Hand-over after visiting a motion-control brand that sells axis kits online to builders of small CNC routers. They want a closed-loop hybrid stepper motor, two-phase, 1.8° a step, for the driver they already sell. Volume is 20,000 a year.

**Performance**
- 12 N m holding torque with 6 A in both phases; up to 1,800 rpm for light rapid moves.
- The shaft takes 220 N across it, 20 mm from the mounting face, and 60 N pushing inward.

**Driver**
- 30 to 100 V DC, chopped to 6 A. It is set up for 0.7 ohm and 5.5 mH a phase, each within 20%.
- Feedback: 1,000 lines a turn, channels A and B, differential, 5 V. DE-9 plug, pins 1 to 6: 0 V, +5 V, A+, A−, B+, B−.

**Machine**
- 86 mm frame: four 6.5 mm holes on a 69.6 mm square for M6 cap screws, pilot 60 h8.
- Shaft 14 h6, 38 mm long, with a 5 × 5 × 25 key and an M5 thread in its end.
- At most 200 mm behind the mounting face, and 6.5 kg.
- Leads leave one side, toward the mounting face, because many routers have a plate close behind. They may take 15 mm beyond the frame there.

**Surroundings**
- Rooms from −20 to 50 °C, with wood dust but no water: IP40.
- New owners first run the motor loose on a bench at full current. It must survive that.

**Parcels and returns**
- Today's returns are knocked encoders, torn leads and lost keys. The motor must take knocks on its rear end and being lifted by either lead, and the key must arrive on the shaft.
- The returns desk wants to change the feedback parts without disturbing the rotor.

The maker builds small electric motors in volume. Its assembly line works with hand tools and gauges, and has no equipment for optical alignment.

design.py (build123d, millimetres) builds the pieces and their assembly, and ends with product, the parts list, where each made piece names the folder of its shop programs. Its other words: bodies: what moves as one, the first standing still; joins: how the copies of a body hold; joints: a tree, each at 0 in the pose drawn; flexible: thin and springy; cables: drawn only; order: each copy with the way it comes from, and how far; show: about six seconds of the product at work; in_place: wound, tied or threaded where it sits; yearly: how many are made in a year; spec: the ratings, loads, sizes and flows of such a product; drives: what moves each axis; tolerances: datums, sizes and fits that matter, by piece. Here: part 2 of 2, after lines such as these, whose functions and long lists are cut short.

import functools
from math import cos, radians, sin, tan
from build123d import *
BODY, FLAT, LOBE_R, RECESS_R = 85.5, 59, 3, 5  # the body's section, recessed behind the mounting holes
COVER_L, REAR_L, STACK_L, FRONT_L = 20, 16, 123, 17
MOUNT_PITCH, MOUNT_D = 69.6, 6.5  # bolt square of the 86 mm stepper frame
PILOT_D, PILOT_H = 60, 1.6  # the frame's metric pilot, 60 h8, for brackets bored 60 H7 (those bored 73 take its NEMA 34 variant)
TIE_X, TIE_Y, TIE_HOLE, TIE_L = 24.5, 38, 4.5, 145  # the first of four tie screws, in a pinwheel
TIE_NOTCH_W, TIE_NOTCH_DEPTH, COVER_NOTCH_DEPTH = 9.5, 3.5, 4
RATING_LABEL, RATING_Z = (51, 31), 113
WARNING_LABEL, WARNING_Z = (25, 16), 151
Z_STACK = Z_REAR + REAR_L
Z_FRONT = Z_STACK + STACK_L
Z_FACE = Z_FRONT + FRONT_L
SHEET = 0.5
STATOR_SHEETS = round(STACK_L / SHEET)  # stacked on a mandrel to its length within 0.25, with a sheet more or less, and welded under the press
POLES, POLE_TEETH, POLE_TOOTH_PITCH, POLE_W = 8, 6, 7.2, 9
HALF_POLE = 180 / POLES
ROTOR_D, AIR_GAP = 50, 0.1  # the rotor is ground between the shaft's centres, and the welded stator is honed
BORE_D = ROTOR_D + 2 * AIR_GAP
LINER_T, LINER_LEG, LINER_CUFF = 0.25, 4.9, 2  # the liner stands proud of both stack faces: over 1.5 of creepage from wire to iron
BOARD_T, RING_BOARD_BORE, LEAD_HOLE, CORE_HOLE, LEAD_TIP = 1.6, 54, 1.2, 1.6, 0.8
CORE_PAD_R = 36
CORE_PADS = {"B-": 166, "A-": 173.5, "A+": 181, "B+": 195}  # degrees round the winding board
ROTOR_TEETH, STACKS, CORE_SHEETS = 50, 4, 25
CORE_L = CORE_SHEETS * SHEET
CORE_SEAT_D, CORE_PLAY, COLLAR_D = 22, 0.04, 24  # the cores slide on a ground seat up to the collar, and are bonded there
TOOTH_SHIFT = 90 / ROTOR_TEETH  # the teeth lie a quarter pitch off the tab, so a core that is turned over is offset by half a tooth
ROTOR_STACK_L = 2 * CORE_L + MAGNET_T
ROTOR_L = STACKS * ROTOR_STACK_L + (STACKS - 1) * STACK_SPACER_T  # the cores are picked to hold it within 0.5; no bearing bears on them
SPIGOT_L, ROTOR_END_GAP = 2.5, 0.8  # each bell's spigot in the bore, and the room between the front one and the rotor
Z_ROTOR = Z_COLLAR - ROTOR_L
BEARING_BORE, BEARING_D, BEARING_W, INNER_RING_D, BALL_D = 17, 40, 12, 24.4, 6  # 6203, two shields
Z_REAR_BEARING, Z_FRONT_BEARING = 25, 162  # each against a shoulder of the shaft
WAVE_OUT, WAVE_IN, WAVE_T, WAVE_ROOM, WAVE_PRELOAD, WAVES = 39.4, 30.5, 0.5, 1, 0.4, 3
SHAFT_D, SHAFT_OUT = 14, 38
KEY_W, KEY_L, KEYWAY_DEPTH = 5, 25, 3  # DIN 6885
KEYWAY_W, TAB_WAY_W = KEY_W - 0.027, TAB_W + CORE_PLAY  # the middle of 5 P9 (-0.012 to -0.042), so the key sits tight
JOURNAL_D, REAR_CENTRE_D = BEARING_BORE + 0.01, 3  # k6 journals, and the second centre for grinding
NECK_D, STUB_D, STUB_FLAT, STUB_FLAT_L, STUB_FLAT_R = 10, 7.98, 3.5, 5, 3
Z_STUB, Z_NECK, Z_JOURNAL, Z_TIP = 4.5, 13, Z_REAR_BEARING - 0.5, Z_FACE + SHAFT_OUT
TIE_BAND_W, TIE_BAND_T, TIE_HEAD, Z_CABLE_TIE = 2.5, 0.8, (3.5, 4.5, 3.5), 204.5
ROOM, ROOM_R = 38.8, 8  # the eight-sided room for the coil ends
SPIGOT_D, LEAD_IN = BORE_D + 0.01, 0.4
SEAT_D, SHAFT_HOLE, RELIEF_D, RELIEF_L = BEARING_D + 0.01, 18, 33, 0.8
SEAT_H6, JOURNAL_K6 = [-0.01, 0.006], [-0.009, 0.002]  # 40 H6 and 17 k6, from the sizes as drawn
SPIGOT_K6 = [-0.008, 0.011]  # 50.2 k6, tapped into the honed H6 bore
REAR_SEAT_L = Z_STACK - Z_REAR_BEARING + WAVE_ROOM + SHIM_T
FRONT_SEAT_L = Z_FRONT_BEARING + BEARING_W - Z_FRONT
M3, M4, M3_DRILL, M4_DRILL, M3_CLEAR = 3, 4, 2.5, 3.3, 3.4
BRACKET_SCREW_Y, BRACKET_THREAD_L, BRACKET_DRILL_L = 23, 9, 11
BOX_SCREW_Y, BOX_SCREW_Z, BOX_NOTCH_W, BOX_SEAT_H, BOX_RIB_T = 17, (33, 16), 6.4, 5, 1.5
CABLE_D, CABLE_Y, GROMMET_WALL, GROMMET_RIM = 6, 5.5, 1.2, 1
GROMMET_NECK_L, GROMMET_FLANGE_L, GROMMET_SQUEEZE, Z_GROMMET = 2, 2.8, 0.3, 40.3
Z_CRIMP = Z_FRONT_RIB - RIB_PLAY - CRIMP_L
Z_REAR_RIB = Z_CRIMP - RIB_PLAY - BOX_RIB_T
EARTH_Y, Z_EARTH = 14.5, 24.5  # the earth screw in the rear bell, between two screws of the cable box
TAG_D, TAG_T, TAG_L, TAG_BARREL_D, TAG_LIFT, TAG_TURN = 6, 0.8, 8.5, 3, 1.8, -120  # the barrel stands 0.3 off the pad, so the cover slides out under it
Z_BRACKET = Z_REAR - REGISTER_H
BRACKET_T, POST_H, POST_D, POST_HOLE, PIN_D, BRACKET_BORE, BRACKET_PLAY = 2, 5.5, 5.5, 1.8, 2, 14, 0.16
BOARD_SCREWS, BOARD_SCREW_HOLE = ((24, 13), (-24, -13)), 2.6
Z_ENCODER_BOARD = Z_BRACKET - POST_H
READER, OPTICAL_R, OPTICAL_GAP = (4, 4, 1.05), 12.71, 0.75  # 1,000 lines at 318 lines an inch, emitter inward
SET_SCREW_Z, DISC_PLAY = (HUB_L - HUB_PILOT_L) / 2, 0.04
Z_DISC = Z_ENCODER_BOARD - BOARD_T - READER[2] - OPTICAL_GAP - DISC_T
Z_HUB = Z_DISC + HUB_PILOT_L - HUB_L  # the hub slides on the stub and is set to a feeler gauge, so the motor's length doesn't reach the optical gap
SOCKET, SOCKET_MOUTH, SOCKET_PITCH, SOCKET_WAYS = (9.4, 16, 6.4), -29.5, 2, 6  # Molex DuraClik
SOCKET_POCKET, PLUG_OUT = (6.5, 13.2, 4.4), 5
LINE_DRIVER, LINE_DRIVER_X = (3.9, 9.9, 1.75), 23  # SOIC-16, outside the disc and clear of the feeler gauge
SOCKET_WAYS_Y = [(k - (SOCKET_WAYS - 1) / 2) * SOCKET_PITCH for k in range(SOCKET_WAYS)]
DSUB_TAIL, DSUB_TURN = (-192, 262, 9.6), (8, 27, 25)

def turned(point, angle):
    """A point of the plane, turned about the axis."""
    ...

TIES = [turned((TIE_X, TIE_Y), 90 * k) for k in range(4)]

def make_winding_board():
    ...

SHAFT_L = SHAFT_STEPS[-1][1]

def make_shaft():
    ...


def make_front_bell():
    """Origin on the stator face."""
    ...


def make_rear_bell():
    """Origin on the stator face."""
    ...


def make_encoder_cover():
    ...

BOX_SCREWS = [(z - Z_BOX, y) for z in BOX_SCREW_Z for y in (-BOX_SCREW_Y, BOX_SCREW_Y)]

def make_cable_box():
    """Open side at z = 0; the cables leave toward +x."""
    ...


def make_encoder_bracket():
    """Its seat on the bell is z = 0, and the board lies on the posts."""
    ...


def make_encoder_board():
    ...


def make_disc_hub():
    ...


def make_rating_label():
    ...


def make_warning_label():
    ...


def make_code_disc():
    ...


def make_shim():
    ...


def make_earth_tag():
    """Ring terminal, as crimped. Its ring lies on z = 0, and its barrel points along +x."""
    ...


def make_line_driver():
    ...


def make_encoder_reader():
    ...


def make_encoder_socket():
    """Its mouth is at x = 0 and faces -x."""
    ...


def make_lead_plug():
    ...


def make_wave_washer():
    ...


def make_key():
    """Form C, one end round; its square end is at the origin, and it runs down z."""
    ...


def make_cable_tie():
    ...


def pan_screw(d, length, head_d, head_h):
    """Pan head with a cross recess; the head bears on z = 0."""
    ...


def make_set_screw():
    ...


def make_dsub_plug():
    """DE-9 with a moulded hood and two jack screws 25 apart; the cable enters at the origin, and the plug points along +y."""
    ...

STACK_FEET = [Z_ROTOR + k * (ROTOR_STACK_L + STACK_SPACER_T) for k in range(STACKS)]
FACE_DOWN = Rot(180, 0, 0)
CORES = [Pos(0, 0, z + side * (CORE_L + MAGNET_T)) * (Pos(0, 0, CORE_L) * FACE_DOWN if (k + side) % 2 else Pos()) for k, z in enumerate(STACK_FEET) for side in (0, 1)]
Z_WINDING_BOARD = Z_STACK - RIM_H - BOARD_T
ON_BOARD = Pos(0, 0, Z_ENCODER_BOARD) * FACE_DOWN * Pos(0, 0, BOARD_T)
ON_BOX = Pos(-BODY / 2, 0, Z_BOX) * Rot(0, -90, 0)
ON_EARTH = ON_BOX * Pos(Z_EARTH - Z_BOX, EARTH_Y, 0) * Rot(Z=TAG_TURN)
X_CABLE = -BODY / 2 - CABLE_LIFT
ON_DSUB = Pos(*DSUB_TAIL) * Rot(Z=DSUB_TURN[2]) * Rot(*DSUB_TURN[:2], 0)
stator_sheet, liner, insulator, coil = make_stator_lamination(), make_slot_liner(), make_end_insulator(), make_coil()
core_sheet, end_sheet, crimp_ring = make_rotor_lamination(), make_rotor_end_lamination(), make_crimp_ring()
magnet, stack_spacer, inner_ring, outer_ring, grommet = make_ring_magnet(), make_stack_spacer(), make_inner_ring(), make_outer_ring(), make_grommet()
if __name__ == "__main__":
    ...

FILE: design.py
    tie_screw, cover_screw, small_screw, board_screw = pan_screw(M4, TIE_L, 8, 3.1), pan_screw(M4, 22, 8, 3.1), pan_screw(M3, 10, 5.6, 2.4), pan_screw(2.2, 6.5, 4.2, 1.8)
    assembly = Compound(children=[
        Pos(0, 0, Z_STACK) * make_rear_bell(),  # Rear bell-1
        Pos(0, 0, Z_FRONT) * make_front_bell(),  # Front bell-1
        Pos(0, 0, 0) * make_encoder_cover(),  # Encoder cover-1
        *[Pos(0, 0, Z_STACK + k * SHEET) * stator_sheet for k in range(STATOR_SHEETS)],  # Stator lamination
        *[Pos(0, 0, Z_STACK - LINER_CUFF) * Rot(Z=HALF_POLE * (2 * k + 1)) * liner for k in range(POLES)],  # Slot liner
        Pos(0, 0, Z_STACK) * FACE_DOWN * insulator,  # End insulator-1
        Pos(0, 0, Z_FRONT) * insulator,  # End insulator-2
        *[Pos(0, 0, Z_STACK + STACK_L / 2) * Rot(Z=2 * HALF_POLE * k) * coil for k in range(POLES)],  # Stator coil
        Pos(0, 0, Z_WINDING_BOARD) * make_winding_board(),  # Winding board-1
        Pos(0, 0, Z_STUB) * make_shaft(),  # Shaft-1
        *[core * Pos(0, 0, k * SHEET) * core_sheet for core in CORES for k in range(CORE_SHEETS - 1)],  # Rotor lamination
        *[core * Pos(0, 0, CORE_L - SHEET) * end_sheet for core in CORES],  # Rotor end lamination
        *[Pos(0, 0, z + CORE_L) * magnet for z in STACK_FEET],  # Rotor magnet
        *[Pos(0, 0, z + ROTOR_STACK_L) * stack_spacer for z in STACK_FEET[:-1]],  # Stack spacer
        *[Pos(0, 0, z) * inner_ring for z in (Z_REAR_BEARING, Z_FRONT_BEARING)],  # Bearing inner ring
        *[Pos(0, 0, z) * outer_ring for z in (Z_REAR_BEARING, Z_FRONT_BEARING)],  # Bearing outer ring
        Pos(0, 0, Z_REAR_BEARING - WAVE_ROOM / 2) * make_wave_washer(),  # Wave washer-1
        Pos(0, 0, Z_STACK - REAR_SEAT_L) * make_shim(),  # Bearing shim-1
        *[Pos(x, y, Z_FACE - TIE_NOTCH_DEPTH) * tie_screw for x, y in TIES],  # Tie screw, thread lock
        ON_EARTH * make_earth_tag(),  # Earth tag-1
        ON_EARTH * Pos(0, 0, TAG_T) * pan_screw(M3, 5, 5.6, 2.4),  # Earth screw, thread lock-1
        Pos(KEYWAY_DEPTH - SHAFT_D / 2, 0, Z_TIP) * make_key(),  # Key-1
        Pos(0, 0, Z_CABLE_TIE) * make_cable_tie(),  # Cable tie-1
        Pos(0, 0, Z_BRACKET) * FACE_DOWN * make_encoder_bracket(),  # Encoder bracket-1
        *[Pos(0, y, Z_BRACKET - BRACKET_T) * FACE_DOWN * small_screw for y in (-BRACKET_SCREW_Y, BRACKET_SCREW_Y)],  # Bracket screw, thread lock
        Pos(0, 0, Z_ENCODER_BOARD) * FACE_DOWN * make_encoder_board(),  # Encoder board-1
        *[ON_BOARD * Pos(x, y) * board_screw for x, y in BOARD_SCREWS],  # Board screw
        ON_BOARD * Pos(OPTICAL_R, 0) * make_encoder_reader(),  # Encoder reader-1
        ON_BOARD * Pos(SOCKET_MOUTH, 0) * make_encoder_socket(),  # Encoder socket-1
        ON_BOARD * Pos(LINE_DRIVER_X, 0) * make_line_driver(),  # Line driver-1
        ON_BOARD * Pos(SOCKET_MOUTH, 0, SOCKET[2] / 2) * make_lead_plug(),  # Lead plug-1
        Pos(0, 0, Z_HUB) * Rot(Z=90) * make_disc_hub(),  # Disc hub-1
        Pos(0, 0, Z_DISC) * make_code_disc(),  # Code disc-1
        Pos(0, -STUB_FLAT - 4, Z_HUB + SET_SCREW_Z) * Rot(90, 0, 0) * make_set_screw(),  # Set screw, thread lock-1
        *[Pos(x, y, COVER_NOTCH_DEPTH) * FACE_DOWN * cover_screw for x, y in TIES],  # Cover screw, thread lock
        ON_BOX * make_cable_box(),  # Cable box-1
        *[Pos(X_CABLE, y, Z_GROMMET) * Rot(Z=90) * grommet for y in (-CABLE_Y, CABLE_Y)],  # Grommet
        *[Pos(X_CABLE, y, Z_CRIMP) * crimp_ring for y in (-CABLE_Y, CABLE_Y)],  # Crimp ring
        *[ON_BOX * Pos(x, y, BOX_SEAT_H) * small_screw for x, y in BOX_SCREWS],  # Box screw, thread lock
        Pos(0, -BODY / 2, RATING_Z) * Rot(90, 0, 0) * make_rating_label(),  # Rating label-1
        Pos(0, -BODY / 2, WARNING_Z) * Rot(90, 0, 0) * make_warning_label(),  # Warning label-1
        ON_DSUB * make_dsub_plug(),  # Encoder plug-1
    ])


# ================================================================ product
def copies(name, count, first=1):
    return [f"{name}-{k}" for k in range(first, first + count)]


def put(names, way, travel):
    return {"put": [names] if isinstance(names, str) else names, "from": way, "travel": travel}


def cable(d, colour, *points):
    return {"d": d, "finish": f"{colour} plastic", "through": [["frame", list(p[:3]), list(p[3:])] for p in points]}


UP, DOWN, LEFT, NEAR = [0, 0, 1], [0, 0, -1], [-1, 0, 0], [0, -1, 0]
STATOR_STACK = copies("Stator lamination", STATOR_SHEETS)
COILS, LINERS, MAGNETS, STACK_SPACERS = copies("Stator coil", POLES), copies("Slot liner", POLES), copies("Rotor magnet", STACKS), copies("Stack spacer", STACKS - 1)
CORE_SETS = [copies("Rotor lamination", CORE_SHEETS - 1, 1 + k * (CORE_SHEETS - 1)) + copies("Rotor end lamination", 1, k + 1) for k in range(len(CORES))]
ROTOR_SHEETS = [name for core in CORE_SETS for name in core]
BETWEEN_CORES = [ring for pair in zip(MAGNETS, STACK_SPACERS + [None]) for ring in pair]
ROTOR_PILE = [name for k, ring in enumerate(BETWEEN_CORES, 1) for name in (f"@core {k}", ring) if name]
JOURNALS = [[JOURNAL_D / 2, 0, z + BEARING_W / 2 - Z_STUB] for z in (Z_FRONT_BEARING, Z_REAR_BEARING)]
sheet_at = lambda z: STATOR_STACK[round((z - Z_STACK) / SHEET)]

Z_JACKET, CORE_D, SIGNAL_D = Z_REAR_RIB, 1.7, 1  # the jackets end behind the cable box's ribs
# Colour, and place in the jacket. The earth core is green-yellow, drawn green; no other core of this cable is green
MOTOR_CORES = {"A+": ("red", 1.25, -0.91), "A-": ("blue", 1.25, 0.91), "B+": ("white", -0.48, -1.47), "B-": ("black", -0.48, 1.47), "earth": ("green", -1.55, 0)}
SIGNAL_COLOURS = ["black", "red", "yellow", "green", "blue", "white"]  # 0 V, +5 V, A+, A-, B+, B-
MOTOR_CABLE_END, MOTOR_CABLE_WAY = (-216, 239, 9), (-0.85, -0.5, 0.35)
PLUG_BACK = (SOCKET_MOUTH - PLUG_OUT, Z_ENCODER_BOARD - BOARD_T - SOCKET[2] / 2)


def inner_core(lead):
    """From the jacket's end, through the rear bell's notch and under the winding board to its pad."""
    colour, dx, dy = MOTOR_CORES[lead]
    x, y = turned((CORE_PAD_R, 0), CORE_PADS[lead])
    z, across = Z_WINDING_BOARD - CORE_D / 2, 0.05 * (y + CABLE_Y)
    return cable(CORE_D, colour, (X_CABLE + dx, dy - CABLE_Y, Z_JACKET, -0.25, across / 5, -1), (-ROOM, y - across * (x + ROOM), z - 0.2, 1, across, 0), (x, y, z, 1, across, 0.1))


def earth_core():
    """From the jacket's end, past the other cores and behind them, to the tag on the rear bell."""
    colour, dx, dy = MOTOR_CORES["earth"]
    across, along = sin(radians(TAG_TURN)), cos(radians(TAG_TURN))
    return cable(CORE_D, colour, (X_CABLE + dx, dy - CABLE_Y, Z_JACKET, *DOWN), (X_CABLE, -1, 20, 0.2, 1, -0.15),
                 (-BODY / 2 - TAG_LIFT, EARTH_Y + TAG_L * across, Z_EARTH + TAG_L * along, 0, -across, -along))


def free_core(lead):
    """The stripped end, for the driver's screw terminals or the earth of its supply."""
    colour, down, side = MOTOR_CORES[lead]
    x, y, z = MOTOR_CABLE_END
    return cable(CORE_D, colour, (x - side / 2, y + side, z - down, *MOTOR_CABLE_WAY), (x - 32, y - 20 + 5 * side, 2 - down / 2, -0.8, -0.5, -0.3))


product = {
    "name": "Closed-loop hybrid stepper motor, 86 mm frame, 12 N m",
    "yearly": 20000,
    "pieces": {
        # The castings' seats, joint faces, pilot, mounting face and the pad under the earth tag are masked and stay bright; one finish each
        "Front bell": {"folder": "front_bell", "material": "aluminium A380", "finish": "black paint"},
        "Rear bell": {"folder": "rear_bell", "material": "aluminium A380", "finish": "black paint"},
        "Encoder cover": {"folder": "encoder_cover", "material": "aluminium A380", "finish": "black paint"},
        "Stator lamination": {"folder": "stator_lamination", "material": "electrical steel M400-50A", "finish": "black paint"},  # only the welded stack's outside is painted
        "Slot liner": {"folder": "slot_liner", "material": "PET", "finish": "#eee8d5 plastic", "flexible": True},
        "End insulator": {"folder": "end_insulator", "material": "PA6-GF30 V0", "finish": "#f0ebdc plastic"},
        "Stator coil": {"folder": "stator_coil", "material": "copper", "finish": "copper", "flexible": True},  # pliable while it is wound, stiff once varnished
        "Winding board": {"folder": "winding_board", "material": "FR4", "finish": "green plastic"},
        "Shaft": {"folder": "shaft", "material": "stainless steel 303", "finish": "stainless steel"},
        "Rotor lamination": {"folder": "rotor_lamination", "material": "electrical steel M400-50A", "finish": "steel"},
        "Rotor end lamination": {"folder": "rotor_end_lamination", "material": "electrical steel M400-50A", "finish": "steel"},
        "Stack spacer": {"folder": "stack_spacer", "material": "aluminium 5052-H32", "finish": "aluminium"},
        "Encoder bracket": {"folder": "encoder_bracket", "material": "PA6-GF30", "finish": "black plastic"},
        "Encoder board": {"folder": "encoder_board", "material": "FR4", "finish": "green plastic"},
        "Disc hub": {"folder": "disc_hub", "material": "aluminium 6061-T6", "finish": "aluminium"},
        "Cable box": {"folder": "cable_box", "material": "PA6-GF30", "finish": "black plastic"},
        "Grommet": {"folder": "grommet", "material": "silicone", "finish": "black rubber"},
        "Rating label": {"folder": "rating_label", "material": "PET", "finish": "#dcdce0 plastic"},
        "Warning label": {"folder": "warning_label", "material": "PET", "finish": "#dcdce0 plastic"},  # printed with the hot-surface sign
        "Rotor magnet": {"bought": "NdFeB N42SH ring magnet 46 x 22.2 x 3, axially oriented, unmagnetised, nickel plated", "material": "NdFeB", "finish": "nickel", "grams": 29},
        "Bearing inner ring": {"bought": "BEARING 6203", "grams": 18},
        "Bearing outer ring": {"bought": "BEARING 6203", "grams": 47},
        "Wave washer": {"bought": "wave washer for a 40 mm bearing, 39.4 x 30.5 x 0.5, three waves, 2.3 high, 107 N at 1.0", "material": "spring steel", "finish": "blackened steel", "grams": 1.9, "flexible": True},
        "Bearing shim": {"bought": "shim ring DIN 988 28 x 40 x 1, thickness picked at assembly", "material": "steel", "finish": "steel", "grams": 5},
        "Crimp ring": {"bought": "cable crimp ring for a 6 mm jacket, 4 long", "material": "brass C260", "finish": "brass", "grams": 0.6},
        "Key": {"bought": "parallel key DIN 6885 C 5 x 5 x 25", "material": "steel C45", "finish": "steel", "grams": 4.8},
        "Cable tie": {"bought": "cable tie 2.5 mm, cut short", "material": "PA6", "finish": "#f4f1e6 plastic", "grams": 0.2, "flexible": True},
        "Tie screw, thread lock": {"bought": "motor tie screw M4 x 145, pan head with cross recess, class 8.8", "material": "steel", "finish": "zinc steel", "grams": 15,
                                   "threads": [{"male": True, "d": M4, "pitch": 0.7, "from": [0, 0, 20 - TIE_L], "to": [0, 0, -TIE_L]}]},
        "Cover screw, thread lock": {"bought": "ISO7045 M4x22", "finish": "blackened steel"},
        "Box screw, thread lock": {"bought": "ISO7045 M3x10", "finish": "blackened steel"},
        "Bracket screw, thread lock": {"bought": "ISO7045 M3x10", "finish": "blackened steel"},
        "Board screw": {"bought": "TAPPING 2.2x6.5"},
        "Set screw, thread lock": {"bought": "ISO4026 M3x4"},
        "Earth tag": {"bought": "ring terminal M3 for 0.75 mm2, nickel plated", "material": "copper", "finish": "nickel", "grams": 0.5},
        "Earth screw, thread lock": {"bought": "ISO7045 M3x5", "finish": "zinc steel"},
        "Code disc": {"bought": "reflective encoder disc, 1000 lines, 30 x 12 x 0.5", "material": "stainless steel 304", "finish": "chrome", "grams": 2.3},
        "Encoder reader": {"bought": "reflective optical encoder AEDR-9830, 318 lines an inch, 5 V 30 mA, -40 to 115 C", "material": "epoxy", "finish": "dark grey plastic", "grams": 0.1},
        "Line driver": {"bought": "differential line driver AM26C31Q, SOIC-16, 5 V, -40 to 125 C", "material": "epoxy", "finish": "dark grey plastic", "grams": 0.15},
        "Encoder socket": {"bought": "Molex DuraClik 502352-0600 socket, 6 ways, 3 A, -40 to 125 C", "material": "PA46", "finish": "white plastic", "grams": 0.9},
        "Lead plug": {"bought": "Molex DuraClik 560123-0600 plug with crimped contacts, 3 A, -40 to 125 C", "material": "PBT", "finish": "white plastic", "grams": 0.8},
        "Encoder plug": {"bought": "D-sub DE-9 plug with moulded hood and jack screws", "material": "PVC", "finish": "black plastic", "grams": 22},
    },
    "bodies": {
        "frame": ["Rear bell-1"],
        "rotor": ["Shaft-1", *ROTOR_SHEETS, *MAGNETS, *STACK_SPACERS, *copies("Bearing inner ring", 2), "Key-1", "Cable tie-1", "Disc hub-1", "Code disc-1", "Set screw, thread lock-1"],
    },
    "joins": [
        *[[a, b, "weld"] for a, b in zip(STATOR_STACK, STATOR_STACK[1:])],  # eight TIG seams along the grooves, without filler
        *[[name, f"End insulator-{k}", "glue"] for name in COILS for k in (1, 2)],  # wound on, then the whole stator is dipped in varnish and baked
        *[[name, "Winding board-1", "solder"] for name in COILS],
        ["Winding board-1", "End insulator-1", "glue"],  # on its pegs, and fast with the same varnish
        *[[*core[-2:], "press"] for core in CORE_SETS],  # all sheets of a core are interlocked in the die; one pair named for each
        *[[name, "Shaft-1", "glue"] for name in ROTOR_SHEETS + MAGNETS + STACK_SPACERS],  # two-part epoxy for 150 C, cured at room temperature: the stainless shaft grows more than the cores
        *[[name, "Shaft-1", "press"] for name in copies("Bearing inner ring", 2)],
        ["Cable tie-1", "Shaft-1", "tie"],
        ["Cable tie-1", "Key-1", "tie"],
        ["Code disc-1", "Disc hub-1", "glue"],
        ["Encoder reader-1", "Encoder board-1", "solder"],
        ["Encoder socket-1", "Encoder board-1", "solder"],
        ["Line driver-1", "Encoder board-1", "solder"],
        ["Lead plug-1", "Encoder socket-1", "press"],  # held by its contacts and latch, and pulled off by hand
        ["Rating label-1", sheet_at(RATING_Z), "glue"],
        ["Warning label-1", sheet_at(WARNING_Z), "glue"],
    ],
    "joints": [{"name": "shaft", "type": "hinge", "on": "frame", "moves": "rotor", "at": [0, 0, Z_FACE], "axis": UP}],
    # Direct drive, no brake. 12 N m is the holding torque with 6 A in both phases; it falls to about 1 N m at the top speed of 1,800 rpm.
    "drives": [{"joint": "shaft", "by": ["Stator coil-1", "Rotor magnet-2"], "rated": 12, "peak": 12, "speed": 10800, "brake": False}],
    # Rails, both from the closed-loop driver in the machine's cabinet, whose supply the machine's stop circuit cuts:
    #   phases A and B, 30 to 100 V chopped to 6 A each: motor cable, four of its 5 x 0.75 mm2, to the winding board and four coils in series a phase;
    #   encoder, 5 V, 150 mA: D-sub pins 1 and 2, encoder cable, lead plug, encoder board.
    # Both cables have ETFE cores and a jacket of cross-linked polyolefin, for 150 C.
    # The motor cable's fifth core ties the rear bell to the earth of the driver's supply, and the unpainted mounting face bonds the frame to the machine.
    # The motor has no fuse: the driver limits the current.
    # Encoder A+, A-, B+, B-: line driver, lead plug, encoder cable, D-sub pins 3 to 6, the driver's encoder input.
    "cables": [
        cable(CABLE_D, "black", (X_CABLE, -CABLE_Y, Z_JACKET, *UP), (X_CABLE, -CABLE_Y, 46, *UP), (-52, -4, 66, -0.42, 0.1, 0.9), (-59, 8, 87, -0.05, 0.75, 0.66), (-52, 60, 102, 0.1, 1, 0.03),
              (-53, 125, 98, -0.1, 1, -0.12), (-67, 182, 86, -0.4, 0.85, -0.35), (-115, 244, 38, -0.65, 0.45, -0.62), (-168, 258, 4, -1, -0.1, -0.12), (-190, 252, 3, -0.92, -0.38, 0),
              (*MOTOR_CABLE_END, *MOTOR_CABLE_WAY)),
        cable(CABLE_D, "black", (X_CABLE, CABLE_Y, Z_JACKET, *UP), (X_CABLE - 0.2, CABLE_Y, 42, -0.12, 0, 1), (-56, 4, 57, -0.89, -0.07, 0.63), (-93, 35, 65, -0.64, 0.81, -0.08), (-120, 84, 54, -0.45, 0.92, -0.28),
              (-162, 200, 21, -0.36, 0.89, -0.27), (*DSUB_TAIL, -0.42, 0.9, 0.14)),
        *[inner_core(lead) for lead in CORE_PADS],
        earth_core(),
        *[free_core(lead) for lead in MOTOR_CORES],
        *[cable(SIGNAL_D, colour, (X_CABLE, CABLE_Y + y / 2, Z_JACKET, *DOWN), (X_CABLE - 2, CABLE_Y - 2 + 0.7 * y, 20, *DOWN), (-BODY / 2, y, PLUG_BACK[1] + 2.5, 1, 0, -0.5), (PLUG_BACK[0], y, PLUG_BACK[1], 1, 0, 0))
          for colour, y in zip(SIGNAL_COLOURS, SOCKET_WAYS_Y)],
    ],
    "order": [
        {"group": "stator", "steps": [
            {"put": STATOR_STACK[:1]},
            *[put(name, UP, 5) for name in STATOR_STACK[1:]],
            put(LINERS, UP, STACK_L + 10),
            put("End insulator-1", DOWN, 10),
            put("End insulator-2", UP, 10),
            {"put": COILS, "in_place": "wound"},
            put("Winding board-1", DOWN, 10),  # over its pegs, with the motor cable soldered to it; the bore is honed once the varnish is baked
        ]},
        *[{"group": f"core {k}", "steps": [{"put": core[:1]}, *[put(name, UP if k % 4 < 2 else DOWN, 2) for name in core[1:]]]} for k, core in enumerate(CORE_SETS, 1)],
        {"group": "rotor", "steps": [
            {"put": ["Shaft-1"]},
            # The pile cures clamped against the collar, all tabs on one flank of their keyway. Then it is ground, oiled against rust,
            # and magnetised stack by stack in a pulse coil, so the magnets go on dead and either way up.
            *[put(name, DOWN, 160) for name in reversed(ROTOR_PILE)],
            put(["Bearing inner ring-2", "Bearing outer ring-2"], UP, 60),
            put(["Bearing inner ring-1", "Bearing outer ring-1"], DOWN, 40),
        ]},
        {"group": "encoder board", "steps": [{"put": ["Encoder board-1"]}, put(["Encoder reader-1", "Encoder socket-1", "Line driver-1"], DOWN, 10)]},
        {"group": "code wheel", "steps": [{"put": ["Disc hub-1"]}, put("Code disc-1", UP, 10)]},
        {"put": ["Rear bell-1"]},
        put("Bearing shim-1", UP, 25),
        put("Wave washer-1", UP, 25),  # both stuck in with grease
        put("@stator", UP, 25),
        put("@rotor", UP, 175),  # held between its centres, the lower one reaching up through the rear bell
        put("Front bell-1", UP, 65),
        put(copies("Tie screw, thread lock", 4), UP, 155),
        put("Earth tag-1", LEFT, 15),  # it comes crimped on the motor cable's fifth core
        put("Earth screw, thread lock-1", LEFT, 20),
        put("Encoder bracket-1", DOWN, 25),
        put(copies("Bracket screw, thread lock", 2), DOWN, 30),
        put("@encoder board", DOWN, 20),
        put(copies("Board screw", 2), DOWN, 20),
        put("@code wheel", DOWN, 15),  # against a feeler gauge on the reader
        put("Set screw, thread lock-1", NEAR, 10),
        put("Lead plug-1", LEFT, 20),
        put("Encoder cover-1", DOWN, 25),
        put(copies("Cover screw, thread lock", 4), DOWN, 30),
        put(copies("Grommet", 2) + copies("Crimp ring", 2), LEFT, 15),  # they come fitted on their cables
        put("Cable box-1", LEFT, 15),
        put(copies("Box screw, thread lock", 4), LEFT, 20),
        put("Key-1", LEFT, 10),
        {"put": ["Cable tie-1"], "in_place": "tied"},
        put(["Rating label-1", "Warning label-1"], NEAR, 10),
        put("Encoder plug-1", UP, 30),
    ],
    "show": [
        {"move": {"shaft": 90}, "seconds": 0.8},
        {"move": {"shaft": 180}, "seconds": 0.8},
        {"move": {"shaft": 900}, "seconds": 2.4, "steady": True},
        {"move": {"shaft": 0}, "seconds": 2},
    ],
    # With all plays, run-outs and the hot seats' growth to one side the rotor stands 0.052 off centre. The magnets pull it on
    # with 15 kN a mm against shaft and bearings: with the rated side load it reaches 0.085 of the 0.1 air gap.
    "tolerances": {
        "Front bell": {"general": "ISO 2768-mK", "datums": [[0, BODY / 2 - 2, 0], [SPIGOT_D / 2, 0, -SPIGOT_L / 3]], "features": [
            {"at": [SEAT_D / 2, 0, FRONT_SEAT_L / 2], "size": SEAT_H6, "position": 0.015, "ra": 0.8},
            {"at": [SEAT_D / 2 - 1, 0, FRONT_SEAT_L], "place": 0.05},
            {"at": [SPIGOT_D / 2, 0, -SPIGOT_L / 3], "size": SPIGOT_K6},
            {"at": [PILOT_D / 2, 0, FRONT_L + PILOT_H / 3], "size": "h8", "position": 0.05}]},
        "Rear bell": {"general": "ISO 2768-mK", "datums": [[0, BODY / 2 - 2, 0], [SPIGOT_D / 2, 0, SPIGOT_L / 3]], "features": [
            {"at": [SEAT_D / 2, 0, -REAR_SEAT_L / 2], "size": SEAT_H6, "position": 0.015, "ra": 0.8},
            {"at": [SEAT_D / 2 - 1, 0, -REAR_SEAT_L], "place": 0.05},
            {"at": [SPIGOT_D / 2, 0, SPIGOT_L / 3], "size": SPIGOT_K6}]},
        # Bore and rim are finished through the whole stack, and their bands hold for its length.
        "Stator lamination": {"features": [{"at": [*turned((BORE_D / 2, 0), POLE_TOOTH_PITCH / 2), SHEET / 2], "size": "H6", "position": 0.01}]},
        **{name: {"features": [{"at": [*turned((ROTOR_D / 2, 0), -TOOTH_SHIFT), SHEET / 2], "size": "h6", "position": 0.01}]} for name in ("Rotor lamination", "Rotor end lamination")},
        "Shaft": {"general": "ISO 2768-mK", "datums": JOURNALS, "features": [
            *[{"at": at, "size": JOURNAL_K6, "position": 0.012, "ra": 0.4} for at in JOURNALS],
            {"at": [CORE_SEAT_D / 2, 0, Z_ROTOR + ROTOR_L / 2 - Z_STUB], "size": "h6", "position": 0.02},
            {"at": [JOURNAL_D / 2 + 1, 0, Z_REAR_BEARING + BEARING_W - Z_STUB], "place": 0.1},
            {"at": [SHAFT_D / 2, 0, SHAFT_L - KEY_L], "size": "h6", "position": 0.02, "ra": 0.8},
            *[{"at": [1 - SHAFT_D / 2, y, SHAFT_L - KEY_L / 2], "place": 0.02} for y in (-KEYWAY_W / 2, KEYWAY_W / 2)]]},  # the flanks about the axis; between them 5 P9, by gauge
    },
    # Ambient is the air round the boards. Rated current in hot copper gives 72 W. Bolted to its machine, the motor then rises 50 K
    # over a room of 50 C; hung in still air the stack rises 70 K, and the encoder's end, behind the stack's poor axial conduction, 55 K.
    "spec": {
        "grams": 5650, "rpm": 1800, "celsius": [-20, 50], "ambient": 105,
        "loads": [
            {"on": "Shaft-1", "newtons": 220, "way": [1, 0, 0], "at": [0, 0, Z_FACE + 20]},
            {"on": "Shaft-1", "newtons": 60, "way": DOWN, "at": [0, 0, Z_TIP]},
            {"joint": "shaft", "newton_metres": 12},
        ],
        "mates": [["Front bell-1", f"holes {MOUNT_PITCH}"]],
    },
}
